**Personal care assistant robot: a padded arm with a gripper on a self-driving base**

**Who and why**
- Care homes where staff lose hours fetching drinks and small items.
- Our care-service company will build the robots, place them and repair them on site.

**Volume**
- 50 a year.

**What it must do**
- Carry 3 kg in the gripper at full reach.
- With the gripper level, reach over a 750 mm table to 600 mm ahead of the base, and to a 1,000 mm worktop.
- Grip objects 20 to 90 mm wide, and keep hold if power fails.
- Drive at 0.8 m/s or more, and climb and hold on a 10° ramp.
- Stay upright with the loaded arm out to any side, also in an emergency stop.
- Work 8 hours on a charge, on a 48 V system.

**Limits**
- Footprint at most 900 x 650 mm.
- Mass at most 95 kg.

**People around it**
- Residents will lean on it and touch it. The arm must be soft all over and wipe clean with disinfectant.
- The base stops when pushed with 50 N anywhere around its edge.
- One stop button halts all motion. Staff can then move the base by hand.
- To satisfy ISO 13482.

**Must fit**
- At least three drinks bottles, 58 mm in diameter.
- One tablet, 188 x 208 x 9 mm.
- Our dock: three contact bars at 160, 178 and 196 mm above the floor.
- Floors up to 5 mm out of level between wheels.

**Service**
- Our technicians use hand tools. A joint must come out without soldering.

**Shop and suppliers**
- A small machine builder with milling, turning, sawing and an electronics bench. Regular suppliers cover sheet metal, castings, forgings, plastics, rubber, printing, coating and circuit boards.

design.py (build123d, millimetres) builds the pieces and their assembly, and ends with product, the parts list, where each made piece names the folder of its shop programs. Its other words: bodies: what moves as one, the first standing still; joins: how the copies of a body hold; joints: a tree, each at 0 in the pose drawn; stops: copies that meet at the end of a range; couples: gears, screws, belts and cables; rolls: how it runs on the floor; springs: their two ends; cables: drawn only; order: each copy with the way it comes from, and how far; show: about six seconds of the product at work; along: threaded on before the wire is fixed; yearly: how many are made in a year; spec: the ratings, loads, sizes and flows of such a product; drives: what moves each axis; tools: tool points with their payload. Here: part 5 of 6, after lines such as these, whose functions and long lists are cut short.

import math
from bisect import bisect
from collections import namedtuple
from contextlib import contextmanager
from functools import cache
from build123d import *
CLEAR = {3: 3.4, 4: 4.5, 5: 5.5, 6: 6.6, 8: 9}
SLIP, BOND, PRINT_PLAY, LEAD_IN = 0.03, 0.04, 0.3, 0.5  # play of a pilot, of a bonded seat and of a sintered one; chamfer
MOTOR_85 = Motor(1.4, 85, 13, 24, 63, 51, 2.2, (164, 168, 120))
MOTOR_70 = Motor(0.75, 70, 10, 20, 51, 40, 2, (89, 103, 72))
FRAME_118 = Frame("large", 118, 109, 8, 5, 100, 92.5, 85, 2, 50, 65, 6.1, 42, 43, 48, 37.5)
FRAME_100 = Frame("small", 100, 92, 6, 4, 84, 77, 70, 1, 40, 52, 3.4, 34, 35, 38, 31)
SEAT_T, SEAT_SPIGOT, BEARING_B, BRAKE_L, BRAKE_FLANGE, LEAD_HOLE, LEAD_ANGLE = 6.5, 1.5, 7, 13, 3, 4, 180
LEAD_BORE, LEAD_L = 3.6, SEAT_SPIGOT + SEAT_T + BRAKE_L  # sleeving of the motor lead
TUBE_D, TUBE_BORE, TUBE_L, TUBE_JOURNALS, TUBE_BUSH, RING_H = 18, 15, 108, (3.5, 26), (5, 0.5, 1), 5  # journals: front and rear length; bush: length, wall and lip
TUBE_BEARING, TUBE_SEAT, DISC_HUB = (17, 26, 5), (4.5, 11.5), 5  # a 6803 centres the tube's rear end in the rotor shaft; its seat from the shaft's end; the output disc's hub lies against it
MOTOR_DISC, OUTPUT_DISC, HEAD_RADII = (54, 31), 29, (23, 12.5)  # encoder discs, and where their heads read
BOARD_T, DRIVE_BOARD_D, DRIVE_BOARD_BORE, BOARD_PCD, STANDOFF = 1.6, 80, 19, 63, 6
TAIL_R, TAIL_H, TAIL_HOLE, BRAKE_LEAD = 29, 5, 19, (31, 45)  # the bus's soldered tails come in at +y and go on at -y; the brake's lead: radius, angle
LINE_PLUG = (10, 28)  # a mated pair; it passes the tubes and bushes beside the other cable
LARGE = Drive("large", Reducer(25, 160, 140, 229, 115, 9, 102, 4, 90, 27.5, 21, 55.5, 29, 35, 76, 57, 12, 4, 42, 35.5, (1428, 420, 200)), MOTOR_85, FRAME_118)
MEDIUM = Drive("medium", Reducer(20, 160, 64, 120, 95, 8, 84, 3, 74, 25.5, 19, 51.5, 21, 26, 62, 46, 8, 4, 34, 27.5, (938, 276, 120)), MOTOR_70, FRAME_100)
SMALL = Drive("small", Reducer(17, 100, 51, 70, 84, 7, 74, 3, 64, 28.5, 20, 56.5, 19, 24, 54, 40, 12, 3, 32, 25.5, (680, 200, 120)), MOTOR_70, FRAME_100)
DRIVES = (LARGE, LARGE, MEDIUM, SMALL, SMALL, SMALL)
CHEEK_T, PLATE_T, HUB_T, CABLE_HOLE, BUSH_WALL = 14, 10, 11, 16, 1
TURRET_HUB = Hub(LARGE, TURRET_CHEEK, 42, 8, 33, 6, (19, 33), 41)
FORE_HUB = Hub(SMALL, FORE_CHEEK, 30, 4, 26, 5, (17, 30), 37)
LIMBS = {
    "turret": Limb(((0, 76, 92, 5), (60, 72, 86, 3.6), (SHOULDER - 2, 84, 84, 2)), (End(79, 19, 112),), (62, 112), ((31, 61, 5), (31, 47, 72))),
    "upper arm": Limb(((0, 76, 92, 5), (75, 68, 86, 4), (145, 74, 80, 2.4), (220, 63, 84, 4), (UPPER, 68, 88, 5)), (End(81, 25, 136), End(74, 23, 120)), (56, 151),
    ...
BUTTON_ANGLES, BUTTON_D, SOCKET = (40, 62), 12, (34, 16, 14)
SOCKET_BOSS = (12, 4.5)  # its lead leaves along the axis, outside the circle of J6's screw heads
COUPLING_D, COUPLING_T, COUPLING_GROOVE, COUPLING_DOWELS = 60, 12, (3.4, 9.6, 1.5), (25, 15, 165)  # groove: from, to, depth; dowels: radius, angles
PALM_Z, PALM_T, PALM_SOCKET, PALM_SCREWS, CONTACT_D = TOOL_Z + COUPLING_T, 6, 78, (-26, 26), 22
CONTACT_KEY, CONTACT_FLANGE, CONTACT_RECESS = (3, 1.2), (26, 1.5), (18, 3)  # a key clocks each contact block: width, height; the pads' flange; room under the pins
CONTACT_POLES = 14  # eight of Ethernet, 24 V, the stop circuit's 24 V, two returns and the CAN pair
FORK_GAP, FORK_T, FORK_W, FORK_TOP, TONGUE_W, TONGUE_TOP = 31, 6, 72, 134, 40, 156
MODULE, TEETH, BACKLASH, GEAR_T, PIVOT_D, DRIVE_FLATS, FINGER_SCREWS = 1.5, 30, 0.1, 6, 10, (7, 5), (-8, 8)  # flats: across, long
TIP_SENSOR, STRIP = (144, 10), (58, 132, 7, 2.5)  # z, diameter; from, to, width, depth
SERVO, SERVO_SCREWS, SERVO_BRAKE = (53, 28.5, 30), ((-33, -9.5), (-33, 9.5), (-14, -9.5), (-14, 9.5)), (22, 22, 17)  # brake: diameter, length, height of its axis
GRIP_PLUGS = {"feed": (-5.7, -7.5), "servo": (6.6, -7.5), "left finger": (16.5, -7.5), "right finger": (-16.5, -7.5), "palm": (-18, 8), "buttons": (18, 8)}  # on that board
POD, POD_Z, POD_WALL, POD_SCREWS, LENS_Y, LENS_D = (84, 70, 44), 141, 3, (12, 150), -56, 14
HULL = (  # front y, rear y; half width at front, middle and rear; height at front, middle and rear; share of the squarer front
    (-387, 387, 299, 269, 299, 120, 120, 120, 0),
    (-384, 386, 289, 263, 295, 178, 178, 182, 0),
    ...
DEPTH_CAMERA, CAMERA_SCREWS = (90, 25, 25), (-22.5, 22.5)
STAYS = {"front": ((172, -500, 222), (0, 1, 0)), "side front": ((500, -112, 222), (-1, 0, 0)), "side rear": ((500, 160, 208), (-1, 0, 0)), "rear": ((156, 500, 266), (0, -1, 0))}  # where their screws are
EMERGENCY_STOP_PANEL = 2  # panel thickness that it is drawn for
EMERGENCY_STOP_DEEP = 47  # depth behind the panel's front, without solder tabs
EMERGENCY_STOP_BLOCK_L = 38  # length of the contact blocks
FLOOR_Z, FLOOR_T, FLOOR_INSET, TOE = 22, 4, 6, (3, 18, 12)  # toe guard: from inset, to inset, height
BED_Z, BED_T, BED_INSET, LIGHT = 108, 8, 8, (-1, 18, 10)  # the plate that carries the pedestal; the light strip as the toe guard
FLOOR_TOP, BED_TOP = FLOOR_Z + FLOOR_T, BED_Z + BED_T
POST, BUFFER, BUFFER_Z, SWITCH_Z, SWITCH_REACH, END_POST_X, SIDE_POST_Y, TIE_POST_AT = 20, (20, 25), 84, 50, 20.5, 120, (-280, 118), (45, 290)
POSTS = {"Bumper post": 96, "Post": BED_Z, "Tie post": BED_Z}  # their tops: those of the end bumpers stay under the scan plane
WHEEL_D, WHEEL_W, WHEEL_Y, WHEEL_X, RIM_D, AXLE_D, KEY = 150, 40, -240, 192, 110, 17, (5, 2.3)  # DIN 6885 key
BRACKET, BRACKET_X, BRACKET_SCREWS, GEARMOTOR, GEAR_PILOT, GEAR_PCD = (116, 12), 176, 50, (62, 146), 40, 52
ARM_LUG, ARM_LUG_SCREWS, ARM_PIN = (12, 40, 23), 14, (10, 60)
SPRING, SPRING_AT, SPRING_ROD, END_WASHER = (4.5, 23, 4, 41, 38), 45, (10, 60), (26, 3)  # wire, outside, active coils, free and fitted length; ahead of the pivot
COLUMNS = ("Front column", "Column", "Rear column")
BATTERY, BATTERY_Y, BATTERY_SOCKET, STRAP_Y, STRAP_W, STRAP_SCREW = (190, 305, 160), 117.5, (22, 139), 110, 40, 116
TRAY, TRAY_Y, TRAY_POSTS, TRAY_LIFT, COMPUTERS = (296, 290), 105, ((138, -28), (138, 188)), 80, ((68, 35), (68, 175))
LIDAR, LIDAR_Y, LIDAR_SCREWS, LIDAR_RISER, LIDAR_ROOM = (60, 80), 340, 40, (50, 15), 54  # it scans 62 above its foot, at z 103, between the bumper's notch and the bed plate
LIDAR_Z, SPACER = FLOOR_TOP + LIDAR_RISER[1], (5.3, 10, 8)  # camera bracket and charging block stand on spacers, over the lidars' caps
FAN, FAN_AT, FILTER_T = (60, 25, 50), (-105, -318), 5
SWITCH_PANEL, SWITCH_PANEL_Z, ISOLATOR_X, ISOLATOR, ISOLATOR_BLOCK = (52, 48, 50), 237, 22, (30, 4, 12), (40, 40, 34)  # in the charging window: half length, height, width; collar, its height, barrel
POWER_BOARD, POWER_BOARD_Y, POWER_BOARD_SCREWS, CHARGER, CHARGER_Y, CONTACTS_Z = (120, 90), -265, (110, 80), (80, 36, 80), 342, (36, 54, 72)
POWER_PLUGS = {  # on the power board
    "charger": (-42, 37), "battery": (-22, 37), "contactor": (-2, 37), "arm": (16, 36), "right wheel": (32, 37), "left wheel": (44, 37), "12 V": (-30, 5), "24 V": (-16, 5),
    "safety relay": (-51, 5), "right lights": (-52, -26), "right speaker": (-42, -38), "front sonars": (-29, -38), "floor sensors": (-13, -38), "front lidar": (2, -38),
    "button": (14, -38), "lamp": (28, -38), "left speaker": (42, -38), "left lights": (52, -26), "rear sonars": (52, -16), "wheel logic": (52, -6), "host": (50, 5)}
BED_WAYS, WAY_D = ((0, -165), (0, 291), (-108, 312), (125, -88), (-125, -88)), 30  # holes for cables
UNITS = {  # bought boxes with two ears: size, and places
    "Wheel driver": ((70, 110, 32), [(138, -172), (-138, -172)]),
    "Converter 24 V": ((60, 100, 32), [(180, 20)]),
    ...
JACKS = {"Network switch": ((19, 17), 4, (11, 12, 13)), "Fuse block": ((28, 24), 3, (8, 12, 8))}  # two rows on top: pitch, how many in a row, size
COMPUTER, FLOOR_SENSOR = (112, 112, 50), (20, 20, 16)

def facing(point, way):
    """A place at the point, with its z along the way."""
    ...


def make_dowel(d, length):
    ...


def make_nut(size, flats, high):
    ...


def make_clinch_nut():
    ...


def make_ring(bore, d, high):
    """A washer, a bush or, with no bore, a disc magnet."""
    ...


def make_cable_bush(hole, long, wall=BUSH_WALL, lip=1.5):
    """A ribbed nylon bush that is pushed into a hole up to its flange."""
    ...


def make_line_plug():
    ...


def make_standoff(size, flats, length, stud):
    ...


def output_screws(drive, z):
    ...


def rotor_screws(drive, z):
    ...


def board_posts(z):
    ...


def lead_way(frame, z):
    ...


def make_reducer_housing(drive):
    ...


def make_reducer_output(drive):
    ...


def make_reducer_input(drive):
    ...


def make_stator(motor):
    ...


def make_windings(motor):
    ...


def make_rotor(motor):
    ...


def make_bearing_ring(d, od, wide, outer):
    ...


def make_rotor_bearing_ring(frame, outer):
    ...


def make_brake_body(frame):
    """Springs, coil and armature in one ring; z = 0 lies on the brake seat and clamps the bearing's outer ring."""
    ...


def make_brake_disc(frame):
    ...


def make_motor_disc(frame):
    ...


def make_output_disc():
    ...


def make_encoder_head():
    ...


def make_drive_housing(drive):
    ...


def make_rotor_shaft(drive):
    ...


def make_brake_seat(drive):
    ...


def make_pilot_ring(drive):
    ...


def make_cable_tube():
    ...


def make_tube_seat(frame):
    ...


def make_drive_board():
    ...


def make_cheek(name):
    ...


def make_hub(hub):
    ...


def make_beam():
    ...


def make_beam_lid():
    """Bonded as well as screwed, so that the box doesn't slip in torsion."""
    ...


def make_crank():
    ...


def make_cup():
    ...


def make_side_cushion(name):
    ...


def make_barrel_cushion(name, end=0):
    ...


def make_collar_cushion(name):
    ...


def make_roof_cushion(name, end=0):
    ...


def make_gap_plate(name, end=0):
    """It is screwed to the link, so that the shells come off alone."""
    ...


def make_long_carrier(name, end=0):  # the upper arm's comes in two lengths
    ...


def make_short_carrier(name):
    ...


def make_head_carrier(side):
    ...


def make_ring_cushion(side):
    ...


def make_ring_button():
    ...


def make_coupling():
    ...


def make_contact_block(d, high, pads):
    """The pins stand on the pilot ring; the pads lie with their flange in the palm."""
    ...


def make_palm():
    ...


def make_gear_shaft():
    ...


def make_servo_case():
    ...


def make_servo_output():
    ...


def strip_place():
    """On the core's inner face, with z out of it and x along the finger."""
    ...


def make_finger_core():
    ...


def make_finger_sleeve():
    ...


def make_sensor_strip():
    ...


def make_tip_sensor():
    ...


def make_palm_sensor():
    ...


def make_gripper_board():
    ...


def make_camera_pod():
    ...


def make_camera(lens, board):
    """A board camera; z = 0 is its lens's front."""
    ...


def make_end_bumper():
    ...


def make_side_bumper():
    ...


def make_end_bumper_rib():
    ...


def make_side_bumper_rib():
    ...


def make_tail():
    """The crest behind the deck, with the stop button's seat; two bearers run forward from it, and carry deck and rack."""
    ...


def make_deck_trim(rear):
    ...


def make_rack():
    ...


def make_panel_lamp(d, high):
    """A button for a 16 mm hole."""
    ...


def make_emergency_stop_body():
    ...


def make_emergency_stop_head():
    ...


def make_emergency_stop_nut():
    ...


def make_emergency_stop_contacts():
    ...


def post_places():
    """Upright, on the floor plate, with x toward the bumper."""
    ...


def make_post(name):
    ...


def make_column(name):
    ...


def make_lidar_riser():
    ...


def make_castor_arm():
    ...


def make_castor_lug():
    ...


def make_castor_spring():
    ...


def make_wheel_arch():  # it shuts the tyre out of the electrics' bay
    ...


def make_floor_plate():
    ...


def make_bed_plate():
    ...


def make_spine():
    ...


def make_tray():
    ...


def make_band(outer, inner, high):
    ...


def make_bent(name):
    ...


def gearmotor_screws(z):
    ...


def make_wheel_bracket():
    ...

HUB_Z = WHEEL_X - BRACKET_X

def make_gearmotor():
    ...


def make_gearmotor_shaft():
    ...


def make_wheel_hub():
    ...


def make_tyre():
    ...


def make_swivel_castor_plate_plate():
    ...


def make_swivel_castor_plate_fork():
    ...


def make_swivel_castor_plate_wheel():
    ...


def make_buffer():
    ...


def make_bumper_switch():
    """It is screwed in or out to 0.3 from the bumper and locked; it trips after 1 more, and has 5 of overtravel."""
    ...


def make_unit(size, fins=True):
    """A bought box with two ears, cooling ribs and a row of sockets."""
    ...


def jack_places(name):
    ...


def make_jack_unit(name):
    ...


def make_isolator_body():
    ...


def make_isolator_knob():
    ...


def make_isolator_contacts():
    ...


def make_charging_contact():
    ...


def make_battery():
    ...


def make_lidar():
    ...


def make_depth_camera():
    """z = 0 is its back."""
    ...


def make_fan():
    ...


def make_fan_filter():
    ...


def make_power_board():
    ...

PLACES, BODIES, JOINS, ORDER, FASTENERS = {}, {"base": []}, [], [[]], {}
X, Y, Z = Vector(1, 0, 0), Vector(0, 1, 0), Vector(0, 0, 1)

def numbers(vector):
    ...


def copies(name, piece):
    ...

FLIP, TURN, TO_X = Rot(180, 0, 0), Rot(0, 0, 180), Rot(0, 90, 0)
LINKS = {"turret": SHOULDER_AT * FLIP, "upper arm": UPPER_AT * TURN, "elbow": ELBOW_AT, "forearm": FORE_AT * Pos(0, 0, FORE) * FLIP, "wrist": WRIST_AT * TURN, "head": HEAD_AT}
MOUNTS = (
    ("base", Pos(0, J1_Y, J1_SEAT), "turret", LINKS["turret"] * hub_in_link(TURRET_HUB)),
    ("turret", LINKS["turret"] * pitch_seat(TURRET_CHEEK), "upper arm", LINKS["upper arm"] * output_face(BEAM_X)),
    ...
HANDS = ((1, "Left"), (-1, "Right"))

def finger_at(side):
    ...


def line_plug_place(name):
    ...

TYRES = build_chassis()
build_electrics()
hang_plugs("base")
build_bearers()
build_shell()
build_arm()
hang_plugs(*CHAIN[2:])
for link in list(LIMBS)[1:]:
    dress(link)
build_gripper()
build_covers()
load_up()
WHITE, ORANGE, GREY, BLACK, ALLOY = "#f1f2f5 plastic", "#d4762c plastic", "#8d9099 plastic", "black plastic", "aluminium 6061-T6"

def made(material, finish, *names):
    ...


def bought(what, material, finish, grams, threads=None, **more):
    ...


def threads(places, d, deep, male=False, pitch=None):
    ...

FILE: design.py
def drive_pieces():
    pieces = {}
    for drive in (LARGE, MEDIUM, SMALL):
        gear, size = drive.gear, drive.name
        unit = f"strain wave reducer, high-torque hollow unit {gear.unit}, {gear.ratio} to 1, {gear.rated} N m average load, {gear.peak} N m peak, bore {gear.bore}"
        pieces |= made(ALLOY, "aluminium", *(f"{name} {size}" for name in ("Drive housing", "Rotor shaft", "Brake seat", "Pilot ring")))
        pieces[f"Reducer housing {size}"] = bought(unit, "alloy steel", "grey steel", gear.grams[0])
        pieces[f"Reducer output {size}"] = bought(unit, "bearing steel", "bright steel", gear.grams[1], threads(output_screws(drive, gear.out), gear.out_screw, 1.5 * gear.out_screw))
        pieces[f"Reducer input {size}"] = bought(unit, "alloy steel", "bright steel", gear.grams[2], threads(rotor_screws(drive, drive.input), 3, 4.5))
    for motor, frame in ((MOTOR_85, FRAME_118), (MOTOR_70, FRAME_100)):
        unit, size, large = f"frameless torque motor {motor.od} x {motor.stack}, bore {motor.bore}, {motor.torque} N m", frame.name, frame is FRAME_118
        bearing = f"thin section bearing {frame.bearing_d} x {frame.bearing_od} x {BEARING_B}, radial, {frame.bearing_kn} kN"
        brake = f"spring-applied hollow brake 24 V 6 W, {frame.brake_torque} N m, bore {frame.bearing_d}"
        pieces[f"Stator {size}"] = bought(unit, "laminated silicon steel", "steel", motor.grams[0])
        pieces[f"Windings {size}"] = bought(unit, "copper, potted", "copper", motor.grams[1])
        pieces[f"Rotor {size}"] = bought(unit, "steel ring with neodymium magnets", "nickel", motor.grams[2])
        pieces[f"Bearing outer ring {size}"] = bought(bearing, "bearing steel", "ground steel", 28 if large else 17)
        pieces[f"Bearing inner ring {size}"] = bought(bearing, "bearing steel", "ground steel", 24 if large else 15)
        pieces[f"Brake body {size}"] = bought(brake, "steel", "blackened steel", 300 if large else 200, threads(board_posts(-BRAKE_L), 3, 6.8))
        pieces[f"Brake disc {size}"] = bought(brake, "steel", "grey steel", 18 if large else 12)
        pieces[f"Motor encoder disc {size}"] = bought(f"reflective optical encoder disc {MOTOR_DISC[0]} mm, absolute code track, hub {frame.mouth}", "aluminium", "chrome", 6)
        pieces |= made(ALLOY, "aluminium", f"Tube seat {size}")
    return pieces


PIECES = {
    **drive_pieces(),
    **made(ALLOY, "aluminium", "Cable tube", "Turret cheek", "Beam lid", "Elbow cheek", "Cup", "Forearm cheek", "Coupling"),
    **made(ALLOY, "aluminium", *POSTS, *COLUMNS, "Spine", "Castor arm", "Castor lug", "Wheel bracket", "Lidar riser"),
    **made("spring steel", "zinc steel", "Castor spring"),
    **made("aluminium 7075-T6", "aluminium", "Turret hub", "Beam", "Forearm hub", "Crank"),
    **made(ALLOY, "black paint", "Palm", "Bed plate"),
    **made("steel C45", "steel", "Gear shaft"),
    **made("mild steel S235", "#303236 paint", "Floor plate"),
    **made("mild steel S235", "zinc steel", "Tray", "Battery strap", "Camera bracket", "Sensor bracket", "Switch panel", *(f"{name.capitalize()} stay" for name in STAYS)),
    **made("FR4", "green", "Drive board", "Gripper board", "Power board"),
    **made("PA12", "#8c8f96 plastic", *(f"{link} long carrier" for link in ("Turret", "Upper arm lower", "Upper arm upper", "Elbow", "Forearm", "Wrist")), *(f"{link.capitalize()} short carrier" for link in list(LIMBS)[:4])),
    **made("foam", WHITE, *(f"{link.capitalize()} {kind} cushion" for link in list(LIMBS)[:4] for kind in ("side", "collar")), "Left head cushion", "Right head cushion", "Left ring cushion", "Right ring cushion"),
    **made("foam", ORANGE, *(f"{link} {kind} cushion" for link in ("Turret", "Upper arm lower", "Upper arm upper", "Elbow", "Forearm") for kind in ("barrel", "roof")), "Wrist barrel cushion", "Head cap cushion"),
    **made("PA12", WHITE, "Left head carrier", "Right head carrier", "Tail", "Left holder", "Right holder", "Rack", "Camera plate", "Sonar bezel"),
    **made("PA12", WHITE, "Left dish bracket", "Right dish bracket"),
    **made("PA12", ORANGE, "Front deck trim", "Rear deck trim", "Left front trim", "Right front trim", "Left rear trim", "Right rear trim"),
    **made("PA12", BLACK, "Finger core", "Speaker grille", "Wheel arch"),
    **made("rubber NBR", "#2b2b2e rubber", "Finger sleeve", "Eye"),
    **made("rubber NBR", "#f1f2f5 rubber", "Eye ring"),
    **made("polyurethane", "#f1f2f5 rubber", "Camera pod"),
    **made("ABS", WHITE, "Shell", "Rear panel"),
    **made("PA12", ORANGE, *(f"{hand} side trim {end}" for _, hand in HANDS for end in ("front", "rear"))),
    **made("PA12", ORANGE, "Turret gap plate", "Elbow gap plate", "Forearm gap plate", "Wrist gap plate"),
    **made("PA12", "#dfe0e4 plastic", "Upper arm lower gap plate", "Upper arm upper gap plate"),
    **made("ABS", GREY, "End bumper", "Side bumper"),
    **made("ABS", BLACK, "End bumper rib", "Side bumper rib"),
    **made("ABS", "#5d6068 plastic", "Toe guard"),
    **made("acrylic", "#f6efe2 plastic", "Light diffuser"),
    "Output encoder disc": bought(f"reflective optical encoder disc {OUTPUT_DISC} mm, absolute code track, bore {TUBE_BEARING[0]}", "aluminium", "chrome", 3),
    "Tube bearing outer ring": bought("thin section bearing 6803, 17 x 26 x 5, shielded, 2.2 kN", "bearing steel", "ground steel", 4.5),
    "Tube bearing inner ring": bought("thin section bearing 6803, 17 x 26 x 5, shielded, 2.2 kN", "bearing steel", "ground steel", 3.5),
    "Tube bush": bought(f"ribbed nylon cable bush for a {TUBE_BORE} mm hole, {TUBE_BUSH[0]} long, thin wall", "pa6", BLACK, 0.2),
    "Bus plug": bought("keyed in-line plug pair 10 x 28, 2 poles 60 V 15 A and 4 poles 5 A", "pa6", BLACK, 6),
    "Data plug": bought("keyed in-line plug pair 10 x 28, 8 poles, Ethernet", "pa6", "#2d5fb0 plastic", 6),
    "Encoder head": bought("absolute reflective optical encoder head 3.3 V, clock and data, surface mount", "epoxy", BLACK, 0.3),
    "Standoff M3": bought("male-female hexagon standoff M3 x 6 + 6, 5.5 across flats, brass", "brass", "brass", 1.4, threads([Pos(0, 0, -0.75)], 3, 5.25, True) + threads([Pos(0, 0, STANDOFF)], 3, 4.5)),
    "Standoff M5": bought("male-female hexagon standoff M5 x 80 + 8, 8 across flats, brass", "brass", "brass", 37, threads([Pos(0, 0, -1.2)], 5, 6.8, True) + threads([Pos(0, 0, TRAY_LIFT)], 5, 10)),
    "Dowel 4x12": {"bought": "ISO2338 4x12"},
    "Dowel 10x60": {"bought": "ISO2338 10x60"},
    "Spacer": bought("spacer sleeve 5.3 x 10 x 8", "aluminium", "aluminium", 1.2),
    "Spring rod": bought("spacer sleeve 6.4 x 10 x 60", "steel", "zinc steel", 22),
    "Nut M8": {"bought": "ISO4032 M8"},
    "Thin nut M8": {"bought": "ISO4035 M8"},
    "Nut M3": {"bought": "ISO4032 M3"},
    "Clinch nut": {"bought": "CLINCH M4"},
    "Magnet": {"bought": "MAGNET 6x3"},
    "Eye keeper": bought("self-adhesive steel disc 12 x 0.5, for magnets", "steel", "zinc steel", 0.4),
    "Bush": bought("wrapped plain bush 10 x 12 x 6", "steel, bronze and ptfe", "bronze", 1.5),
    "Contact pins": bought(f"keyed spring contact block, {CONTACT_POLES} pins, 24 V 3 A and Ethernet, tool changer side", "pbt", BLACK, 7),
    "Contact pads": bought(f"keyed contact pad block, {CONTACT_POLES} pads, 24 V 3 A and Ethernet, tool side", "pbt", BLACK, 4),
    "Servo case": bought("geared servo actuator 24 V 1.8 A, 5 N m, 12 N m peak, with encoder, spring brake and double-D output bore", "aluminium", BLACK, 190),
    "Servo output": bought("geared servo actuator 24 V 1.8 A, 5 N m, 12 N m peak, with encoder, spring brake and double-D output bore", "steel", "steel", 7),
    "Sensor strip": bought("strip of three infrared proximity sensors 3.3 V", "glass-epoxy", BLACK, 2),
    "Tip sensor": bought("infrared proximity sensor with signal LED 3.3 V, 10 mm", "pc", "#0c0c0e plastic", 2),
    "Palm sensor": bought("time-of-flight proximity sensor 3.3 V", "pc", BLACK, 2),
    "Gripper camera": bought("Ethernet board camera 24 V 1 W, M12 lens", "glass-epoxy", "#202838 plastic", 15),
    "Fisheye camera": bought("USB board camera 5 V 1 W, fisheye lens", "glass-epoxy", BLACK, 12),
    "Ring button": bought("sealed push button 12 mm, 1 NO", "pa6", "#d9dbe0 plastic", 2),
    "Ring socket": bought("panel socket for the camera lead, keyed", "pa6", BLACK, 8),
    "Gearmotor": bought("brushless planetary gear motor 48 V 200 W, 20 to 1, with encoder and 24 V spring brake, 8 N m at the shaft", "steel", "blackened steel", 2300, threads(gearmotor_screws(0), 5, 10)),
    "Gearmotor shaft": bought("brushless planetary gear motor 48 V 200 W, 20 to 1, with encoder and 24 V spring brake, 8 N m at the shaft", "steel", "bright steel", 110, threads([Pos(0, 0, HUB_Z + WHEEL_W - 10.5)], 6, 16)),
    "Wheel hub": bought("drive wheel 150 x 40, polyurethane cast on aluminium, bore 17 with keyway", "aluminium", "aluminium", 620),
    "Tyre": bought("drive wheel 150 x 40, polyurethane cast on aluminium, bore 17 with keyway", "polyurethane", "#505257 rubber", 380),
    "Cheek bush": bought(f"ribbed nylon cable bush for a {CABLE_HOLE} mm hole, {CHEEK_T} long", "pa6", BLACK, 0.9),
    "Lead bush": bought(f"glass-silicone cable sleeving {LEAD_BORE} x {LEAD_HOLE}, cut to {LEAD_L:g}", "silicone", BLACK, 0.1),
    "Bed bush": bought(f"ribbed nylon cable bush for a {WAY_D} mm hole, {BED_T} long", "pa6", BLACK, 1.1),
    "Wheel washer": bought("shaft end washer 6.6 x 26 x 3", "steel", "zinc steel", 12),
    "Castor plate": bought("swivel castor, top plate 77 x 67, 75 x 25 polyurethane, 75 kg", "zinc steel", "zinc steel", 153),
    "Castor fork": bought("swivel castor, top plate 77 x 67, 75 x 25 polyurethane, 75 kg", "zinc steel", "zinc steel", 194),
    "Castor wheel": bought("swivel castor, top plate 77 x 67, 75 x 25 polyurethane, 75 kg", "rubber", "grey", 87),
    "Buffer": bought("cellular rubber buffer 20 x 25 M6, one stud, 16 N/mm", "rubber", "black rubber", 14, threads([Pos()], 6, 12, True)),
    "Bumper switch": bought("plunger limit switch M8, 24 V, 2 NC", "stainless steel", "steel", 15, threads([Pos(0, 0, 11)], 8, 35, True)),
    "Screw cap": bought("push-in cap 15 mm, for a 2.5 mm hexagon socket", "pe", ORANGE, 0.4),
    "White screw cap": bought("push-in cap 15 mm, for a 2.5 mm hexagon socket, white", "pe", WHITE, 0.4),
    "Rubber washer": bought("rubber washer 4.3 x 10 x 2", "rubber", "black rubber", 0.2),
    "Light tape": bought("self-adhesive addressable LED tape 5 V 4 W", "polyurethane", "white", 15),
    "Battery": bought("lithium-ion battery (NMC) 48 V 45 Ah, 58 V charge, with protection board, fuse and thermistor, IEC 62619 with propagation test", "aluminium", "#27406e paint", 13000),
    "Computer": bought("embedded computer 12 V 25 W, with fan", "aluminium", "#3a3d42 paint", 750),
    "Wheel driver": bought("brushless servo driver 48 V 15 A, CAN, with brake output and its own brake supply input", "aluminium", "#2c5aa0 paint", 300),
    "Converter 24 V": bought("DC converter 48 V to 24 V, 150 W, with remote on", "aluminium", "aluminium", 350),
    "Converter 12 V": bought("DC converter 48 V to 12 V, 200 W, with remote on", "aluminium", "aluminium", 420),
    "Fuse block": bought("blade fuse block 12 V 30 A, 6 ways, with return bar and cover", "pa6", BLACK, 140),
    "Main switch body": bought("rotary DC isolator 60 V 40 A, 2 poles, with detent, for a 16 mm hole", "pa6", "#e8c520 plastic", 12, threads([Pos()], 16, ISOLATOR[2], True, 1)),
    "Main switch knob": bought("rotary DC isolator 60 V 40 A, 2 poles, with detent, for a 16 mm hole", "pa6", BLACK, 5),
    "Main switch contacts": bought("rotary DC isolator 60 V 40 A, 2 poles, with detent, for a 16 mm hole", "pa6", "grey plastic", 90),
    "Release button": bought("push button 16 mm, 24 V 5 A, 1 NO, momentary", "stainless steel", "chrome", 14, threads([Pos()], 16, 14, True, 1)),
    "Fan filter": bought("fan filter 60 x 5, washable mat", "pbt", BLACK, 8),
    "Safety relay": bought("two-channel safety relay 24 V 2 W, 3 contacts 6 A", "pa6", "#e8c520 plastic", 200),
    "Network switch": bought("Ethernet switch, 8 ports, 12 V 4 W", "steel", "#3a3d42 paint", 220),
    "Contactor": bought("DC contactor 48 V 60 A, coil 24 V 3 W", "pa6", BLACK, 320),
    "Charging block": bought("docking contact block 58 V 10 A, with ideal diode", "pa6", BLACK, 350),
    "Charging contact": bought("docking contact block 58 V 10 A, with ideal diode", "brass", "nickel", 24),
    "Fan": bought("fan 12 V 2 W, 60 x 25", "pbt", BLACK, 55),
    "Lidar": bought("2D laser scanner 24 V 4 W, 270 degrees, scan plane 62 above its foot, Ethernet", "pc", BLACK, 250, threads([Pos(side * LIDAR_SCREWS / 2, 0, 0) * FLIP for side in (1, -1)], 4, 8)),
    "Floor sensor": bought("infrared time-of-flight floor sensor 5 V, narrow beam", "pc", BLACK, 12),
    "Depth camera": bought("stereo depth camera 5 V 2 W, USB, 90 x 25 x 25", "aluminium", "#141416 paint", 72, threads([Pos(x, 0, 0) * FLIP for x in CAMERA_SCREWS], 3, 5)),
    "Sonar": bought("ultrasonic distance sensor 5 V, 21 mm", "pbt", BLACK, 12),
    "Speaker": bought("loudspeaker 50 x 16, 8 ohm, 3 W", "zinc steel", BLACK, 45),
    "Display": bought("10.1 inch display module 12 V 5 W, with cover glass", "glass", "#101014 plastic", 420),
    "Microphone": bought("USB conference microphone 5 V, 80 mm", "abs", "#1b1c20 plastic", 160, threads([FLIP], 6, 9)),
    "Power button": bought("lit push button 16 mm, 24 V, 1 NO", "stainless steel", "chrome", 14, threads([Pos()], 16, 14, True, 1)),
    "Signal lamp": bought("blue dome signal lamp 24 V 1 W, 16 mm stem", "pc", "#123ea6 plastic", 30, threads([Pos()], 16, 14, True, 1)),
    "Panel nut": bought("panel nut M16 x 1", "brass", "nickel", 3, threads([Pos(0, 0, 3)], 16, 3, False, 1)),
    "Stop button body": bought("emergency stop button 22 mm, 40 mm head, twist release, 2 NC", "pa6", BLACK, 14, threads([Pos()], 22, 13, True, 1.5)),
    "Stop button head": bought("emergency stop button 22 mm, 40 mm head, twist release, 2 NC", "pa6", "#c8102e plastic", 14),
    "Stop button nut": bought("emergency stop button 22 mm, 40 mm head, twist release, 2 NC", "pa6", "grey plastic", 4, threads([Pos(0, 0, -EMERGENCY_STOP_PANEL)], 22, 6, False, 1.5)),
    "Stop button contacts": bought("emergency stop button 22 mm, 40 mm head, twist release, 2 NC", "pa6", "grey plastic", 28),
    "Tablet": bought("tablet computer", "glass", "#6d7482 plastic", 480, prop=True),
    "Bottle": bought("drink bottle 0.33 l, with cap", "pet", "clear", 350, prop=True),
    "Bottle cap": bought("drink bottle 0.33 l, with cap", "pp", "#8fb2e0 plastic", 3, prop=True),
    **FASTENERS}

# ================================================================ cables
# Rails
#   48 V battery, 30 A   battery -> main switch -> power board -> the two converters (5 A fuse each), the 5 V converter (2 A), the dock's contacts (15 A; dead off the dock)
#   48 V drives, 25 A    power board -> contactor -> power board, with a suppressor for what the motors feed back -> arm bus (10 A) and the two wheel drivers (15 A each)
#   24 V, 6 A            converter -> power board -> safety relay, contactor coil, lidars, lamps and the wheel drivers' logic (1.1 A); in the arm bus, the boards' logic and the camera (1.1 A)
#   24 V safe, 5 A       power board (5 A fuse) -> safety relay's contact, or the release button while it is held -> all eight brakes and the finger servo, which have no other supply
#   12 V, 16 A           converter -> fuse block -> two pairs of computers (7.5 A each), network switch, display and fan (1 A each)
#   5 V, 5 A             on the power board -> light tapes, sonars, floor sensors, audio amplifier
# Drivers and inputs
#   arm bus              48 V and return 1.5 mm2, 24 V and 24 V safe 0.5 mm2, a CAN pair; soldered to each board, with a line plug from drive to drive
#   J1 to J6 motors      each on its own drive board (12 A peak), by the motor lead
#   J1 to J6 brakes      a switch on the drive board (24 V safe, 250 mA), by the brake lead
#   J1 to J6 encoders    two absolute heads soldered under each drive board, which stays awake on 24 V through a stop; no joint turns a full circle, so none needs homing
#   wheels               motor, brake and encoder on a wheel driver (15 A), by one hybrid lead; CAN from the first computer; the controller keeps to 2 m/s2
#   finger servo         gripper board (24 V safe, CAN), fed through the coupling's pins; the proximity sensors and ring buttons are read there too
#   stop button, bumpers two channels of the safety relay, which drops the contactor and 24 V safe: every drive is dead and every brake shut; the computers stay on
#   release button       while it is held after a stop, the wheels and J1 are free and the fingers open; another joint is freed only when it is chosen with the ring buttons,
#                        one at a time, and its shorted windings let it sink at 3 degrees a second at most
#   power button         the power board switches both converters on and off by their remote inputs; the main switch isolates the battery
#   sonars, floor sensors (an input each), lamp, light tapes (a data line for each side), speakers: power board
#   lidars, gripper camera: Ethernet, by the switch; depth cameras, fisheye, microphone, display: the computers
# Other plugs, cable ties, the braided sleeves at the joints and the force-sensing film under the head's cushions are not drawn
CABLES = []
BEND, BUS_D, DATA_D, PLUG_H = 3.1, 5, 3.5, 18  # the radius of a bend, in diameters; the arm's two cables; a mated plug on the power board or in a jack
POWER, SIGNAL, DATA, SAFETY, LIGHT_GREY = "#9c2a1c rubber", "black rubber", "#2d5fb0 rubber", "#d8b520 rubber", "#b4b7bd rubber"
TAPE_END, TAPE_LINK = ((HULL[0][3] - LIGHT[1] - 3, y, LIGHT[2] / 2) for y in (14, 8))
Port = namedtuple("Port", "place straight body", defaults=[0, None])  # z points out of the socket; straight: how far before the first bend


def run(d, start, end, *corners, link="base"):
    """From port to port, round corners that are given in the link's frame."""
    stub = lambda port: [(port.body or link, (port.place * Pos(0, 0, z)).position) for z in (0, port.straight + BEND * d)]
    return stub(start) + [(link, (LINKS.get(link, Pos()) * Pos(*corner)).position) for corner in corners] + stub(end)[::-1]


def cable(d, finish, points):
    """Rounds every corner, and notes where each bend begins, turns and ends."""
    ways = [(b - a).normalized() for (_, a), (_, b) in zip(points, points[1:])]
    stations = []
    for (body, point), before, after in zip(points, ways[:1] + ways, ways + ways[-1:]):
        half = math.radians(before.get_angle(after)) / 2
        reach, bulge = BEND * d * math.tan(half), BEND * d * (1 / math.cos(half) - 1)
        middle = [(point + (after - before).normalized() * bulge, (before + after).normalized())] if half > 0.4 else []
        for at, heading in [(point - before * reach, before), *middle, (point + after * reach, after)]:
            if not stations or (at - stations[-1][1]).length > 1.5:
                stations.append((body, at, heading))
    CABLES.append({"d": d, "finish": finish, "through": [[body, numbers(at), numbers(heading)] for body, at, heading in stations]})


def lead(d, finish, start, end, *corners, link="base"):
    cable(d, finish, run(d, start, end, *corners, link=link))


def port(piece, copy, point, out, straight=0):
    """On a copy, in the piece's own frame."""
    return Port(PLACES[piece][copy - 1] * facing(point, out), straight)


def socket(piece, copy, side, across=0, up=0):
    """In one of the two rows of sockets of a bought box."""
    _, wide, high = UNITS[piece][0] if piece in UNITS else {"Computer": COMPUTER, "Floor sensor": FLOOR_SENSOR, "Charging block": CHARGER}[piece]
    return port(piece, copy, (across, side * (wide / 2 - 3), high / 2 + up), Y * side, 3)


def jack(piece, number):
    """On top of a bought box."""
    return Port(PLACES[piece][0] * jack_places(piece)[number - 1] * Pos(0, 0, -JACKS[piece][2][2]), JACKS[piece][2][2] + 10)


def power_plug(name):
    return port("Power board", 1, (*POWER_PLUGS[name], BOARD_T), Z, PLUG_H)


def grip_plug(name):
    return port("Gripper board", 1, (*GRIP_PLUGS[name], BOARD_T), Z, 8 if name in ("feed", "servo") else 4)


def bus_tail(k, side):
    return port("Drive board", k + 1, (0, -side * TAIL_R, BOARD_T), Z, TAIL_H)


def line_plug(name, end):
    """The cable comes in at -1 and goes on at 1."""
    return Port(line_plug_place(name) * facing((0, 0, end * LINE_PLUG[1] / 2), Z * end))


def isolator_terminal(side):
    return port("Main switch contacts", 1, (0, 10 * side, -ISOLATOR[2] - ISOLATOR_BLOCK[2]), -Z)


def tube(k, front, lane, straight=0):
    """An end of a drive's cable tube, in one of its two lanes."""
    drive, seat = DRIVES[k], MOUNTS[k][1]
    return Port(seat * facing((*lane, drive.gear.out - 2 if front else drive.board - BOARD_T), Z if front else -Z), straight)


def bus_tube(k, front):
    return tube(k, front, (-2.6, -2 if k == 2 else 2), 2 if front else TAIL_H)


def data_tube(k, front):
    return tube(k, front, (3, 1 if k == 2 else -1), 2 * front)


def into_tube(k):
    """From a board's outgoing tail, round into the tube."""
    return run(BUS_D, bus_tail(k, -1), bus_tube(k, False), link=MOUNTS[k][0])


def switch_lead(copy, side):
    """It leaves sideways, behind the post."""
    return Port(post_places()[copy - 1] * facing((-POST / 2 - 2.2, 4 * side, SWITCH_Z - FLOOR_TOP), Y * side))


def sonar_lead(copy, side):
    return port("Sonar", copy, (4 * side, 0, -22), -Z)


def finger_lead(side):
    """From the sensor strip along its groove toward the root."""
    return Port(finger_at(side) * strip_place() * facing((-(STRIP[1] - STRIP[0]) / 2, 0, -STRIP[3] - 1.5), -X), 34, f"{dict(HANDS)[side].lower()} finger")


for k, (drive, (link, seat, *_)) in enumerate(zip(DRIVES, MOUNTS)):
    windings = drive.stack_foot - (drive.motor.length - drive.motor.stack) / 2
    cable(3.4, POWER, [(link, (seat * lead_way(drive.frame, z)[0]).position) for z in (windings, drive.board)])
    cable(2, SIGNAL, [(link, (seat * Rot(0, 0, BRAKE_LEAD[1]) * Pos(BRAKE_LEAD[0], 0, z)).position) for z in (drive.brake - BRAKE_L, drive.board)])
for side, hand in HANDS:  # from the strip on to the fingertip
    half = (STRIP[1] - STRIP[0]) / 2
    cable(2.5, SIGNAL, [(f"{hand.lower()} finger", (finger_at(side) * strip_place() * Pos(x, 0, -STRIP[3] - 1.4)).position) for x in (half - 4, half + 10)])

# the arm's bus, from board to board, and its Ethernet in two lengths
lead(BUS_D, POWER, power_plug("arm"), line_plug("J1", -1), (12, -213, 161))
lead(BUS_D, POWER, line_plug("J1", 1), bus_tail(0, 1))
cable(BUS_D, POWER, into_tube(0) + run(BUS_D, bus_tube(0, True), line_plug("J2", -1), link="turret"))
lead(BUS_D, POWER, line_plug("J2", 1), bus_tail(1, 1), link="turret")
cable(BUS_D, POWER, into_tube(1) + run(BUS_D, bus_tube(1, True), line_plug("J3", -1), link="upper arm"))
cable(BUS_D, POWER, run(BUS_D, line_plug("J3", 1), bus_tube(2, True), (66, -4, 156), (73, -5, 267), link="upper arm") + run(BUS_D, bus_tube(2, False), bus_tail(2, 1), link="elbow"))
lead(BUS_D, POWER, bus_tail(2, -1), line_plug("J4", -1), link="elbow")
lead(BUS_D, POWER, line_plug("J4", 1), bus_tail(3, 1), (31, 38, 89), link="elbow")
cable(BUS_D, POWER, into_tube(3) + run(BUS_D, bus_tube(3, True), line_plug("J5", -1), link="forearm"))
lead(BUS_D, POWER, line_plug("J5", 1), bus_tail(4, 1), link="forearm")
cable(BUS_D, POWER, into_tube(4) + run(BUS_D, bus_tube(4, True), line_plug("J6", -1), (72, -35, 2), link="wrist"))
lead(BUS_D, POWER, line_plug("J6", 1), bus_tail(5, 1), (24, 40, 86), link="wrist")
cable(BUS_D, POWER, into_tube(5) + [("head", (bus_tube(5, True).place * Pos(0, 0, RING_H + CONTACT_RECESS[1] + 2)).position)])
cable(DATA_D, DATA, run(DATA_D, jack("Network switch", 1), data_tube(0, False), (163, -131, 325))
      + run(DATA_D, data_tube(0, True), data_tube(1, False), (14, 5, 97), (52, 3, 96), (73, 5, 72), link="turret")
      + run(DATA_D, data_tube(1, True), line_plug("data", -1), (78, -3, 24), (66, 10, 138), link="upper arm"))
cable(DATA_D, DATA, run(DATA_D, line_plug("data", 1), data_tube(2, True), link="upper arm")
      + run(DATA_D, data_tube(2, False), data_tube(3, False), (70, -2, 50), (7, 3, 68), link="elbow")
      + run(DATA_D, data_tube(3, True), data_tube(4, False), (15, 3, 83), (63, 5, 69), link="forearm")
      + run(DATA_D, data_tube(4, True), data_tube(5, False), (73, -2, 7), (67, -43, 27), (12, -23, 57), link="wrist")
      + [("head", (data_tube(5, True).place * Pos(0, 0, RING_H + CONTACT_RECESS[1] + 2)).position)])
# 48 V
lead(8, POWER, port("Battery", 1, (*BATTERY_SOCKET, BATTERY[2] - 8), Z, 12), isolator_terminal(1))
lead(8, POWER, isolator_terminal(-1), power_plug("battery"), (4, 155, 268), (-49, -9, 260))
lead(8, POWER, power_plug("contactor"), socket("Contactor", 1, -1), (66, -335, 168))
lead(6, POWER, power_plug("left wheel"), socket("Wheel driver", 1, -1, 15), (97, -255, 161))
lead(6, POWER, power_plug("right wheel"), socket("Wheel driver", 2, -1, -15), (-40, -216, 184), (-132, -246, 138))
lead(7, SIGNAL, socket("Wheel driver", 1, 1, -15), port("Gearmotor", 1, (GEARMOTOR[0] / 2 - 1, 0, -60), X), (124, -94, 92))
lead(7, SIGNAL, socket("Wheel driver", 2, 1, 15), port("Gearmotor", 2, (1 - GEARMOTOR[0] / 2, 0, -60), -X), (-118, -92, 75))
lead(6, POWER, power_plug("24 V"), socket("Converter 24 V", 1, -1), (-10, -230, 164), (10, -182, 123))
lead(5, POWER, power_plug("12 V"), socket("Converter 12 V", 1, -1, -12), (-51, -184, 171))
lead(6, POWER, power_plug("charger"), socket("Charging block", 1, -1), (-42, -130, 159), (-42, -130, 225), (0, -130, 225), (0, 290, 225))
# 12 V
lead(7, POWER, socket("Converter 12 V", 1, -1, 12), socket("Fuse block", 1, -1), (-29, -150, 122))
lead(5, POWER, jack("Fuse block", 3), socket("Computer", 2, 1, -34), (-55, -40, 207), (-140, -23, 206))
lead(5, POWER, jack("Fuse block", 6), socket("Computer", 1, -1, -34), (80, -91, 179), (140, -20, 213))
lead(5, POWER, socket("Computer", 2, 1, 34), socket("Computer", 4, 1, -34))
lead(5, POWER, socket("Computer", 1, -1, 34), socket("Computer", 3, -1, -34))
lead(3, POWER, jack("Fuse block", 5), socket("Network switch", 1, -1), (92, -79, 168), (113, 66, 119))
lead(3, POWER, jack("Fuse block", 4), port("Display", 1, (-20, -39, -19), -Z), (-53, -188, 230))
lead(3, POWER, jack("Fuse block", 1), port("Fan", 1, (0, FAN[0] / 2, FAN[1] / 2), Y), (-50, -235, 175))
# computers and what hangs on them
lead(DATA_D, DATA, socket("Computer", 3, -1, 10), jack("Network switch", 4), (151, 177, 202))
lead(DATA_D, DATA, socket("Computer", 1, -1, 22), jack("Network switch", 2), (150, 70, 223))
lead(DATA_D, DATA, socket("Computer", 4, 1, 34), jack("Network switch", 3), (-135, 209, 258), (150, 150, 258))
lead(DATA_D, DATA, socket("Computer", 2, 1, 22), jack("Network switch", 6), (-136, 57, 258), (160, 100, 258))
lead(DATA_D, DATA, jack("Network switch", 5), port("Lidar", 1, (10, LIDAR[0] / 2, 20), Y), (129, -23, 165), (131, -99, 103), (27, -226, 103))
lead(DATA_D, DATA, jack("Network switch", 8), port("Lidar", 2, (-10, -LIDAR[0] / 2, 20), -Y), (89, 316, 194), (33, 313, 130), (7, 299, 123))
lead(3, POWER, power_plug("front lidar"), port("Lidar", 1, (-10, LIDAR[0] / 2, 20), Y), (-10, -261, 151), (-3, -153, 112))
lead(3, POWER, socket("Safety relay", 1, 1, -5, 2.5), port("Lidar", 2, (-20, -LIDAR[0] / 2, 10), -Y), (-111, 305, 119), (-97, 304, 101), (-36, 306, 81), (-27, 300, 60))
lead(4, SIGNAL, power_plug("host"), socket("Computer", 1, -1, 0), (53, -171, 185), (137, -4, 213))
lead(3, SIGNAL, socket("Computer", 1, -1, -22), socket("Wheel driver", 1, 1, 15), (134, 13, 205), (134, -20, 205), (155, -20, 205), (155, -105, 205))
lead(4, SIGNAL, socket("Wheel driver", 1, -1, -15), socket("Wheel driver", 2, -1, 15))
lead(3, POWER, power_plug("wheel logic"), socket("Wheel driver", 1, -1), (79, -261, 151))
lead(4, SIGNAL, port("Depth camera", 1, (DEPTH_CAMERA[0] / 2, 0, 8), X), socket("Computer", 1, -1, -10), (78, -294, 161), (137, 9, 229))
lead(4, SIGNAL, port("Depth camera", 2, (-DEPTH_CAMERA[0] / 2, 0, 8), -X), socket("Computer", 2, 1, -22), (-145, -11, 209))
lead(3, SIGNAL, port("Fisheye camera", 1, (0, 0, -20), -Z), socket("Computer", 2, 1, -10), (-145, -300, 218), (-145, 25, 218))
lead(5, SIGNAL, port("Display", 1, (20, -39, -19), -Z), socket("Computer", 1, -1, 10), (20, -297, 260), (95, -297, 260), (95, 45, 260), (140, 45, 260))
lead(3, SIGNAL, port("Microphone", 1, (0, -18, 0), -Z, 3), socket("Computer", 2, 1, 10), (-95, -240, 390), (-95, 45, 390), (-134, 45, 390))
# what hangs on the power board
lead(3, SIGNAL, power_plug("button"), port("Power button", 1, (0, 0, -20), -Z), (-25, -303, 150), (-25, -303, 273), (-25, -334, 273))
lead(2.5, SIGNAL, power_plug("lamp"), port("Signal lamp", 1, (0, 0, -20), -Z), (46, -281, 235))
lead(2.5, SIGNAL, power_plug("left speaker"), port("Speaker", 1, (0, 0, -16), -Z))
lead(2.5, SIGNAL, power_plug("right speaker"), port("Speaker", 2, (0, 0, -16), -Z))
lead(3, POWER, power_plug("left lights"), port("Light tape", 3, TAPE_END, -X), (90, -230, 185))
lead(3, POWER, power_plug("right lights"), port("Light tape", 2, TAPE_END, -X), (-85, -235, 191))
lead(2, POWER, port("Light tape", 3, TAPE_LINK, -X), port("Light tape", 1, TAPE_LINK, -X))
lead(2, POWER, port("Light tape", 2, TAPE_LINK, -X), port("Light tape", 4, TAPE_LINK, -X))
# stop circuit
lead(5, SAFETY, power_plug("safety relay"), socket("Safety relay", 1, -1, 4), (-104, -204, 157), (-100, 22, 176))
lead(3, SAFETY, socket("Safety relay", 1, -1, -5), socket("Contactor", 1, 1, -10), (-166, 29, 163), (-68, -109, 120), (83, -243, 153))
lead(4, SAFETY, socket("Safety relay", 1, 1, 0, 2.5), port("Release button", 1, (0, 0, -20), -Z), (-52, 278, 213))
lead(4, SAFETY, socket("Safety relay", 1, 1, 5, -2.5), port("Stop button contacts", 1, (5, EMERGENCY_STOP_BLOCK_L / 2 - 6, 8 - EMERGENCY_STOP_DEEP), Y, 6), (-95, 272, 206), (-6, 262, 375), (-6, 262, 425))
lead(2.5, SAFETY, socket("Safety relay", 1, 1, -5, -2.5), switch_lead(4, -1), (-118, 307, 120), (-102, 331, 56))
lead(2.5, SAFETY, switch_lead(4, 1), switch_lead(8, -1), (-235, 310, 50), (-240, 200, 50))
lead(2.5, SAFETY, switch_lead(8, 1), switch_lead(7, -1), (-242, -160, 50))
lead(2.5, SAFETY, switch_lead(7, 1), switch_lead(2, -1), (-245, -294, 53), (-239, -321, 42), (-125, -323, 43))
lead(2.5, SAFETY, switch_lead(2, 1), switch_lead(1, -1), (-98, -296, 30), (99, -306, 30))
lead(2.5, SAFETY, switch_lead(1, 1), switch_lead(5, -1), (125, -324, 42), (239, -315, 30), (246, -295, 47))
lead(2.5, SAFETY, switch_lead(5, 1), switch_lead(6, -1), (242, -160, 50))
lead(2.5, SAFETY, switch_lead(6, 1), switch_lead(3, -1), (243, 303, 46))
# sonars and floor sensors, in chains
lead(2.5, SIGNAL, power_plug("front sonars"), sonar_lead(6, 1), (-162, -344, 151))
lead(2.5, SIGNAL, sonar_lead(6, -1), sonar_lead(5, -1), (-135, -349, 156))
lead(2.5, SIGNAL, sonar_lead(5, 1), sonar_lead(3, -1), (-15, -350, 145))
lead(2.5, SIGNAL, sonar_lead(3, 1), sonar_lead(4, -1))
lead(2.5, SIGNAL, power_plug("rear sonars"), sonar_lead(1, -1), (109, -243, 158))
lead(2.5, SIGNAL, sonar_lead(1, 1), sonar_lead(7, -1), (220, 200, 146))
lead(2.5, SIGNAL, sonar_lead(7, 1), sonar_lead(8, -1), (100, 317, 146), (-100, 317, 146))
lead(2.5, SIGNAL, sonar_lead(8, 1), sonar_lead(2, -1), (-220, 200, 146))
lead(3, SIGNAL, power_plug("floor sensors"), socket("Floor sensor", 2, 1, 4), (-24, -282, 151), (-6, -158, 116), (-42, -240, 30))
lead(3, SIGNAL, socket("Floor sensor", 2, 1, -4), socket("Floor sensor", 1, 1, -4), (-112, -331, 30), (-1, -304, 30))
lead(3, SIGNAL, socket("Floor sensor", 1, 1, 4), socket("Floor sensor", 3, 1, 4), (242, -318, 100), (266, -285, 100), (266, -267, 100), (242, -59, 100), (266, 118, 100), (255, 238, 100), (202, 320, 51), (155, 355, 56))
lead(3, SIGNAL, socket("Floor sensor", 3, 1, -4), socket("Floor sensor", 4, 1, 4), (146, 355, 51), (100, 310, 30), (-121, 310, 30), (-133, 355, 34))
# gripper
lead(2, SIGNAL, finger_lead(-1), grip_plug("right finger"), (-8, 0, 107), (-37, 14, 102), (-44, 28, 104), link="head")
lead(2.5, POWER, port("Contact pads", 1, (7.5, 0, 6), Z), grip_plug("feed"), (56, 24, 105), (22, 37, 122), link="head")

lead(2.5, DATA, port("Contact pads", 1, (4, -8.5, 6), Z), port("Ring socket", 1, (-SOCKET_BOSS[0] / 2, 0, 2 - SOCKET[2] - SOCKET_BOSS[1] / 2), -X), (53, -14, 103), link="head")
lead(2.5, POWER, grip_plug("servo"), port("Servo case", 1, (-24, -SERVO[1] / 2, SERVO[2] / 2), -Y), (-3, 43, 118), (-40, 32, 100), (-39, -25, 97), link="head")
lead(2, SIGNAL, finger_lead(1), grip_plug("left finger"), (8, -1, 109), (35, 10, 99), (43, 27, 101), link="head")
lead(2, SIGNAL, port("Palm sensor", 1, (-4, 4, 3), -X), grip_plug("palm"), (-52, 16, 96), (-26, 47, 112), link="head")
lead(2.5, SIGNAL, grip_plug("buttons"), port("Ring button", 1, (0, -2, -12), -2 * X - Z), (47, 46, 114), link="head")
lead(2.5, SIGNAL, port("Ring button", 1, (0, 2, -12), -2 * X - Z), port("Ring button", 2, (0, 0, -12), -2 * X - Z), (32, 41, 17), link="head")
lead(4, LIGHT_GREY, port("Ring socket", 1, (0, 0, -2.5), Z), port("Gripper camera", 1, (0, 13, -17), Y, 3), (84, 22, 34), (80, 31, 90), (70, 24, 136), (68, -3, 160), (61, -38, 170), link="head")

if __name__ == "__main__":
    assembly = Compound(children=[
        *copies("Floor plate", make_floor_plate()),  # Floor plate
        *copies("Toe guard", make_band(*TOE)),  # Toe guard
        *copies("Post", make_post("Post")),  # Post
        *copies("Bumper post", make_post("Bumper post")),  # Bumper post
        *copies("Tie post", make_post("Tie post")),  # Tie post
        *copies("Buffer", make_buffer()),  # Buffer
        *copies("Bumper switch", make_bumper_switch()),  # Bumper switch
        *copies("Thin nut M8", make_nut(8, 13, 4)),  # Thin nut M8
        *copies("Wheel bracket", make_wheel_bracket()),  # Wheel bracket
        *copies("Gearmotor", make_gearmotor()),  # Gearmotor
        *copies("Gearmotor shaft", make_gearmotor_shaft()),  # Gearmotor shaft
        *copies("Wheel hub", make_wheel_hub()),  # Wheel hub
        *copies("Tyre", make_tyre()),  # Tyre
        *copies("Wheel washer", make_ring(CLEAR[6], *END_WASHER)),  # Wheel washer
        *copies("Lidar", make_lidar()),  # Lidar
        *copies("Lidar riser", make_lidar_riser()),  # Lidar riser
        *copies("Sensor bracket", make_bent("sensor")),  # Sensor bracket
        *copies("Floor sensor", make_unit(FLOOR_SENSOR, False)),  # Floor sensor
        *copies("Bed plate", make_bed_plate()),  # Bed plate
        *copies("Bed bush", make_cable_bush(WAY_D, BED_T)),  # Bed bush
        *copies("Front column", make_column("Front column")),  # Front column
        *copies("Column", make_column("Column")),  # Column
        *copies("Rear column", make_column("Rear column")),  # Rear column
        *copies("Castor arm", make_castor_arm()),  # Castor arm
        *copies("Castor lug", make_castor_lug()),  # Castor lug
        *copies("Dowel 10x60", make_dowel(*ARM_PIN)),  # Dowel 10x60
        *copies("Castor spring", make_castor_spring()),  # Castor spring
        *copies("Spring rod", make_ring(6.4, *SPRING_ROD)),  # Spring rod
        *copies("Wheel arch", make_wheel_arch()),  # Wheel arch
        *copies("Castor plate", make_swivel_castor_plate_plate()),  # Castor plate
        *copies("Castor fork", make_swivel_castor_plate_fork()),  # Castor fork
        *copies("Castor wheel", make_swivel_castor_plate_wheel()),  # Castor wheel
        *copies("Nut M8", make_nut(8, 13, 6.8)),  # Nut M8
        *copies("End bumper", make_end_bumper()),  # End bumper
        *copies("Side bumper", make_side_bumper()),  # Side bumper
        *copies("End bumper rib", make_end_bumper_rib()),  # End bumper rib
        *copies("Side bumper rib", make_side_bumper_rib()),  # Side bumper rib
        *copies("Light tape", make_band(LIGHT[1], LIGHT[1] + 3, LIGHT[2])),  # Light tape
        *copies("Light diffuser", make_band(*LIGHT)),  # Light diffuser
        *copies("Battery", make_battery()),  # Battery
        *copies("Battery strap", make_bent("strap")),  # Battery strap
        *copies("Wheel driver", make_unit(UNITS["Wheel driver"][0])),  # Wheel driver
        *copies("Converter 24 V", make_unit(UNITS["Converter 24 V"][0])),  # Converter 24 V
        *copies("Converter 12 V", make_unit(UNITS["Converter 12 V"][0])),  # Converter 12 V
        *copies("Safety relay", make_unit(UNITS["Safety relay"][0], False)),  # Safety relay
        *copies("Network switch", make_jack_unit("Network switch")),  # Network switch
        *copies("Fuse block", make_jack_unit("Fuse block")),  # Fuse block
        *copies("Contactor", make_unit(UNITS["Contactor"][0], False)),  # Contactor
        *copies("Charging block", make_unit(CHARGER, False)),  # Charging block
        *copies("Charging contact", make_charging_contact()),  # Charging contact
        *copies("Spacer", make_ring(*SPACER)),  # Spacer
        *copies("Switch panel", make_bent("switch")),  # Switch panel
        *copies("Main switch body", make_isolator_body()),  # Main switch body
        *copies("Main switch knob", make_isolator_knob()),  # Main switch knob
        *copies("Main switch contacts", make_isolator_contacts()),  # Main switch contacts
        *copies("Release button", make_panel_lamp(19, 2.5)),  # Release button
        *copies("Fan filter", make_fan_filter()),  # Fan filter
        *copies("Fan", make_fan()),  # Fan
        *copies("Standoff M3", make_standoff(3, 5.5, STANDOFF, 6)),  # Standoff M3
        *copies("Power board", make_power_board()),  # Power board
        *copies("Camera bracket", make_bent("camera")),  # Camera bracket
        *copies("Depth camera", make_depth_camera()),  # Depth camera
        *copies("Front stay", make_bent("front")),  # Front stay
        *copies("Clinch nut", make_clinch_nut()),  # Clinch nut
        *copies("Side front stay", make_bent("side front")),  # Side front stay
        *copies("Side rear stay", make_bent("side rear")),  # Side rear stay
        *copies("Rear stay", make_bent("rear")),  # Rear stay
        *copies("Standoff M5", make_standoff(5, 8, TRAY_LIFT, 8)),  # Standoff M5
        *copies("Tray", make_tray()),  # Tray
        *copies("Computer", make_unit(COMPUTER)),  # Computer
        *copies("Spine", make_spine()),  # Spine
        *copies("Drive housing large", make_drive_housing(LARGE)),  # Drive housing large
        *copies("Stator large", make_stator(MOTOR_85)),  # Stator large
        *copies("Windings large", make_windings(MOTOR_85)),  # Windings large
        *copies("Reducer housing large", make_reducer_housing(LARGE)),  # Reducer housing large
        *copies("Reducer output large", make_reducer_output(LARGE)),  # Reducer output large
        *copies("Reducer input large", make_reducer_input(LARGE)),  # Reducer input large
        *copies("Rotor shaft large", make_rotor_shaft(LARGE)),  # Rotor shaft large
        *copies("Rotor large", make_rotor(MOTOR_85)),  # Rotor large
        *copies("Brake seat large", make_brake_seat(LARGE)),  # Brake seat large
        *copies("Bearing outer ring large", make_rotor_bearing_ring(FRAME_118, True)),  # Bearing outer ring large
        *copies("Bearing inner ring large", make_rotor_bearing_ring(FRAME_118, False)),  # Bearing inner ring large
        *copies("Brake body large", make_brake_body(FRAME_118)),  # Brake body large
        *copies("Brake disc large", make_brake_disc(FRAME_118)),  # Brake disc large
        *copies("Lead bush", make_ring(LEAD_BORE, LEAD_HOLE - BOND, LEAD_L)),  # Lead bush
        *copies("Motor encoder disc large", make_motor_disc(FRAME_118)),  # Motor encoder disc large
        *copies("Pilot ring large", make_pilot_ring(LARGE)),  # Pilot ring large
        *copies("Cable tube", make_cable_tube()),  # Cable tube
        *copies("Tube seat large", make_tube_seat(FRAME_118)),  # Tube seat large
        *copies("Tube bearing outer ring", make_bearing_ring(*TUBE_BEARING, True)),  # Tube bearing outer ring
        *copies("Tube bearing inner ring", make_bearing_ring(*TUBE_BEARING, False)),  # Tube bearing inner ring
        *copies("Tube bush", make_cable_bush(TUBE_BORE, *TUBE_BUSH)),  # Tube bush
        *copies("Output encoder disc", make_output_disc()),  # Output encoder disc
        *copies("Drive board", make_drive_board()),  # Drive board
        *copies("Encoder head", make_encoder_head()),  # Encoder head
        *copies("Tail", make_tail()),  # Tail
        *copies("Stop button body", make_emergency_stop_body()),  # Stop button body
        *copies("Stop button head", make_emergency_stop_head()),  # Stop button head
        *copies("Stop button nut", make_emergency_stop_nut()),  # Stop button nut
        *copies("Stop button contacts", make_emergency_stop_contacts()),  # Stop button contacts
        *copies("Front deck trim", make_deck_trim(False)),  # Front deck trim
        *copies("Rear deck trim", make_deck_trim(True)),  # Rear deck trim
        *copies("Rack", make_rack()),  # Rack
        *copies("Turret hub", make_hub(TURRET_HUB)),  # Turret hub
        *copies("Turret cheek", make_cheek("turret")),  # Turret cheek
        *copies("Cheek bush", make_cable_bush(CABLE_HOLE, CHEEK_T)),  # Cheek bush
        *copies("Turret gap plate", make_gap_plate("turret")),  # Turret gap plate
        *copies("Beam", make_beam()),  # Beam
        *copies("Beam lid", make_beam_lid()),  # Beam lid
        *copies("Upper arm lower gap plate", make_gap_plate("upper arm")),  # Upper arm lower gap plate
        *copies("Upper arm upper gap plate", make_gap_plate("upper arm", 1)),  # Upper arm upper gap plate
        *copies("Elbow cheek", make_cheek("elbow")),  # Elbow cheek
        *copies("Drive housing medium", make_drive_housing(MEDIUM)),  # Drive housing medium
        *copies("Stator small", make_stator(MOTOR_70)),  # Stator small
        *copies("Windings small", make_windings(MOTOR_70)),  # Windings small
        *copies("Reducer housing medium", make_reducer_housing(MEDIUM)),  # Reducer housing medium
        *copies("Reducer output medium", make_reducer_output(MEDIUM)),  # Reducer output medium
        *copies("Reducer input medium", make_reducer_input(MEDIUM)),  # Reducer input medium
        *copies("Rotor shaft medium", make_rotor_shaft(MEDIUM)),  # Rotor shaft medium
        *copies("Rotor small", make_rotor(MOTOR_70)),  # Rotor small
        *copies("Brake seat medium", make_brake_seat(MEDIUM)),  # Brake seat medium
        *copies("Bearing outer ring small", make_rotor_bearing_ring(FRAME_100, True)),  # Bearing outer ring small
        *copies("Bearing inner ring small", make_rotor_bearing_ring(FRAME_100, False)),  # Bearing inner ring small
        *copies("Brake body small", make_brake_body(FRAME_100)),  # Brake body small
        *copies("Brake disc small", make_brake_disc(FRAME_100)),  # Brake disc small
        *copies("Motor encoder disc small", make_motor_disc(FRAME_100)),  # Motor encoder disc small
        *copies("Tube seat small", make_tube_seat(FRAME_100)),  # Tube seat small
        *copies("Pilot ring medium", make_pilot_ring(MEDIUM)),  # Pilot ring medium
        *copies("Elbow gap plate", make_gap_plate("elbow")),  # Elbow gap plate
        *copies("Dowel 4x12", make_dowel(4, 12)),  # Dowel 4x12
        *copies("Cup", make_cup()),  # Cup
        *copies("Drive housing small", make_drive_housing(SMALL)),  # Drive housing small
        *copies("Reducer housing small", make_reducer_housing(SMALL)),  # Reducer housing small
        *copies("Reducer output small", make_reducer_output(SMALL)),  # Reducer output small
        *copies("Reducer input small", make_reducer_input(SMALL)),  # Reducer input small
        *copies("Rotor shaft small", make_rotor_shaft(SMALL)),  # Rotor shaft small
        *copies("Brake seat small", make_brake_seat(SMALL)),  # Brake seat small
        *copies("Pilot ring small", make_pilot_ring(SMALL)),  # Pilot ring small
        *copies("Forearm hub", make_hub(FORE_HUB)),  # Forearm hub
        *copies("Forearm cheek", make_cheek("forearm")),  # Forearm cheek
        *copies("Forearm gap plate", make_gap_plate("forearm")),  # Forearm gap plate
        *copies("Crank", make_crank()),  # Crank
        *copies("Wrist gap plate", make_gap_plate("wrist")),  # Wrist gap plate
        *copies("Coupling", make_coupling()),  # Coupling
        *copies("Contact pins", make_contact_block(SMALL.pilot, COUPLING_T - RING_H, False)),  # Contact pins
        *copies("Bus plug", make_line_plug()),  # Bus plug
        *copies("Data plug", make_line_plug()),  # Data plug
        *copies("Turret long carrier", make_long_carrier("turret")),  # Turret long carrier
        *copies("Turret short carrier", make_short_carrier("turret")),  # Turret short carrier
        *copies("Turret barrel cushion", make_barrel_cushion("turret")),  # Turret barrel cushion
        *copies("Turret side cushion", make_side_cushion("turret")),  # Turret side cushion
        *copies("Turret roof cushion", make_roof_cushion("turret")),  # Turret roof cushion
        *copies("Turret collar cushion", make_collar_cushion("turret")),  # Turret collar cushion
        *copies("Upper arm lower long carrier", make_long_carrier("upper arm")),  # Upper arm lower long carrier
        *copies("Upper arm upper long carrier", make_long_carrier("upper arm", 1)),  # Upper arm upper long carrier
        *copies("Upper arm short carrier", make_short_carrier("upper arm")),  # Upper arm short carrier
        *copies("Upper arm lower barrel cushion", make_barrel_cushion("upper arm")),  # Upper arm lower barrel cushion
        *copies("Upper arm upper barrel cushion", make_barrel_cushion("upper arm", 1)),  # Upper arm upper barrel cushion
        *copies("Upper arm side cushion", make_side_cushion("upper arm")),  # Upper arm side cushion
        *copies("Upper arm lower roof cushion", make_roof_cushion("upper arm")),  # Upper arm lower roof cushion
        *copies("Upper arm upper roof cushion", make_roof_cushion("upper arm", 1)),  # Upper arm upper roof cushion
        *copies("Upper arm collar cushion", make_collar_cushion("upper arm")),  # Upper arm collar cushion
        *copies("Elbow long carrier", make_long_carrier("elbow")),  # Elbow long carrier
        *copies("Elbow short carrier", make_short_carrier("elbow")),  # Elbow short carrier
        *copies("Elbow barrel cushion", make_barrel_cushion("elbow")),  # Elbow barrel cushion
        *copies("Elbow side cushion", make_side_cushion("elbow")),  # Elbow side cushion
        *copies("Elbow roof cushion", make_roof_cushion("elbow")),  # Elbow roof cushion
        *copies("Elbow collar cushion", make_collar_cushion("elbow")),  # Elbow collar cushion
        *copies("Forearm long carrier", make_long_carrier("forearm")),  # Forearm long carrier
        *copies("Forearm short carrier", make_short_carrier("forearm")),  # Forearm short carrier
        *copies("Forearm barrel cushion", make_barrel_cushion("forearm")),  # Forearm barrel cushion
        *copies("Forearm side cushion", make_side_cushion("forearm")),  # Forearm side cushion
        *copies("Forearm roof cushion", make_roof_cushion("forearm")),  # Forearm roof cushion
        *copies("Forearm collar cushion", make_collar_cushion("forearm")),  # Forearm collar cushion
        *copies("Wrist long carrier", make_long_carrier("wrist")),  # Wrist long carrier
        *copies("Wrist barrel cushion", make_barrel_cushion("wrist")),  # Wrist barrel cushion
        *copies("Palm", make_palm()),  # Palm
        *copies("Bush", make_ring(PIVOT_D, PIVOT_D + 2, FORK_T)),  # Bush
        *copies("Contact pads", make_contact_block(CONTACT_D, PALM_T, True)),  # Contact pads
        *copies("Palm sensor", make_palm_sensor()),  # Palm sensor
        *copies("Finger core", make_finger_core()),  # Finger core
        *copies("Sensor strip", make_sensor_strip()),  # Sensor strip
        *copies("Tip sensor", make_tip_sensor()),  # Tip sensor
        *copies("Finger sleeve", make_finger_sleeve()),  # Finger sleeve
        *copies("Gear shaft", make_gear_shaft()),  # Gear shaft
        *copies("Servo case", make_servo_case()),  # Servo case
        *copies("Servo output", make_servo_output()),  # Servo output
        *copies("Gripper board", make_gripper_board()),  # Gripper board
        *copies("Gripper camera", make_camera(LENS_D, 26)),  # Gripper camera
        *copies("Camera pod", make_camera_pod()),  # Camera pod
        *copies("Left head carrier", make_head_carrier(1)),  # Left head carrier
        *copies("Left ring cushion", make_ring_cushion(1)),  # Left ring cushion
        *copies("Ring button", make_ring_button()),  # Ring button
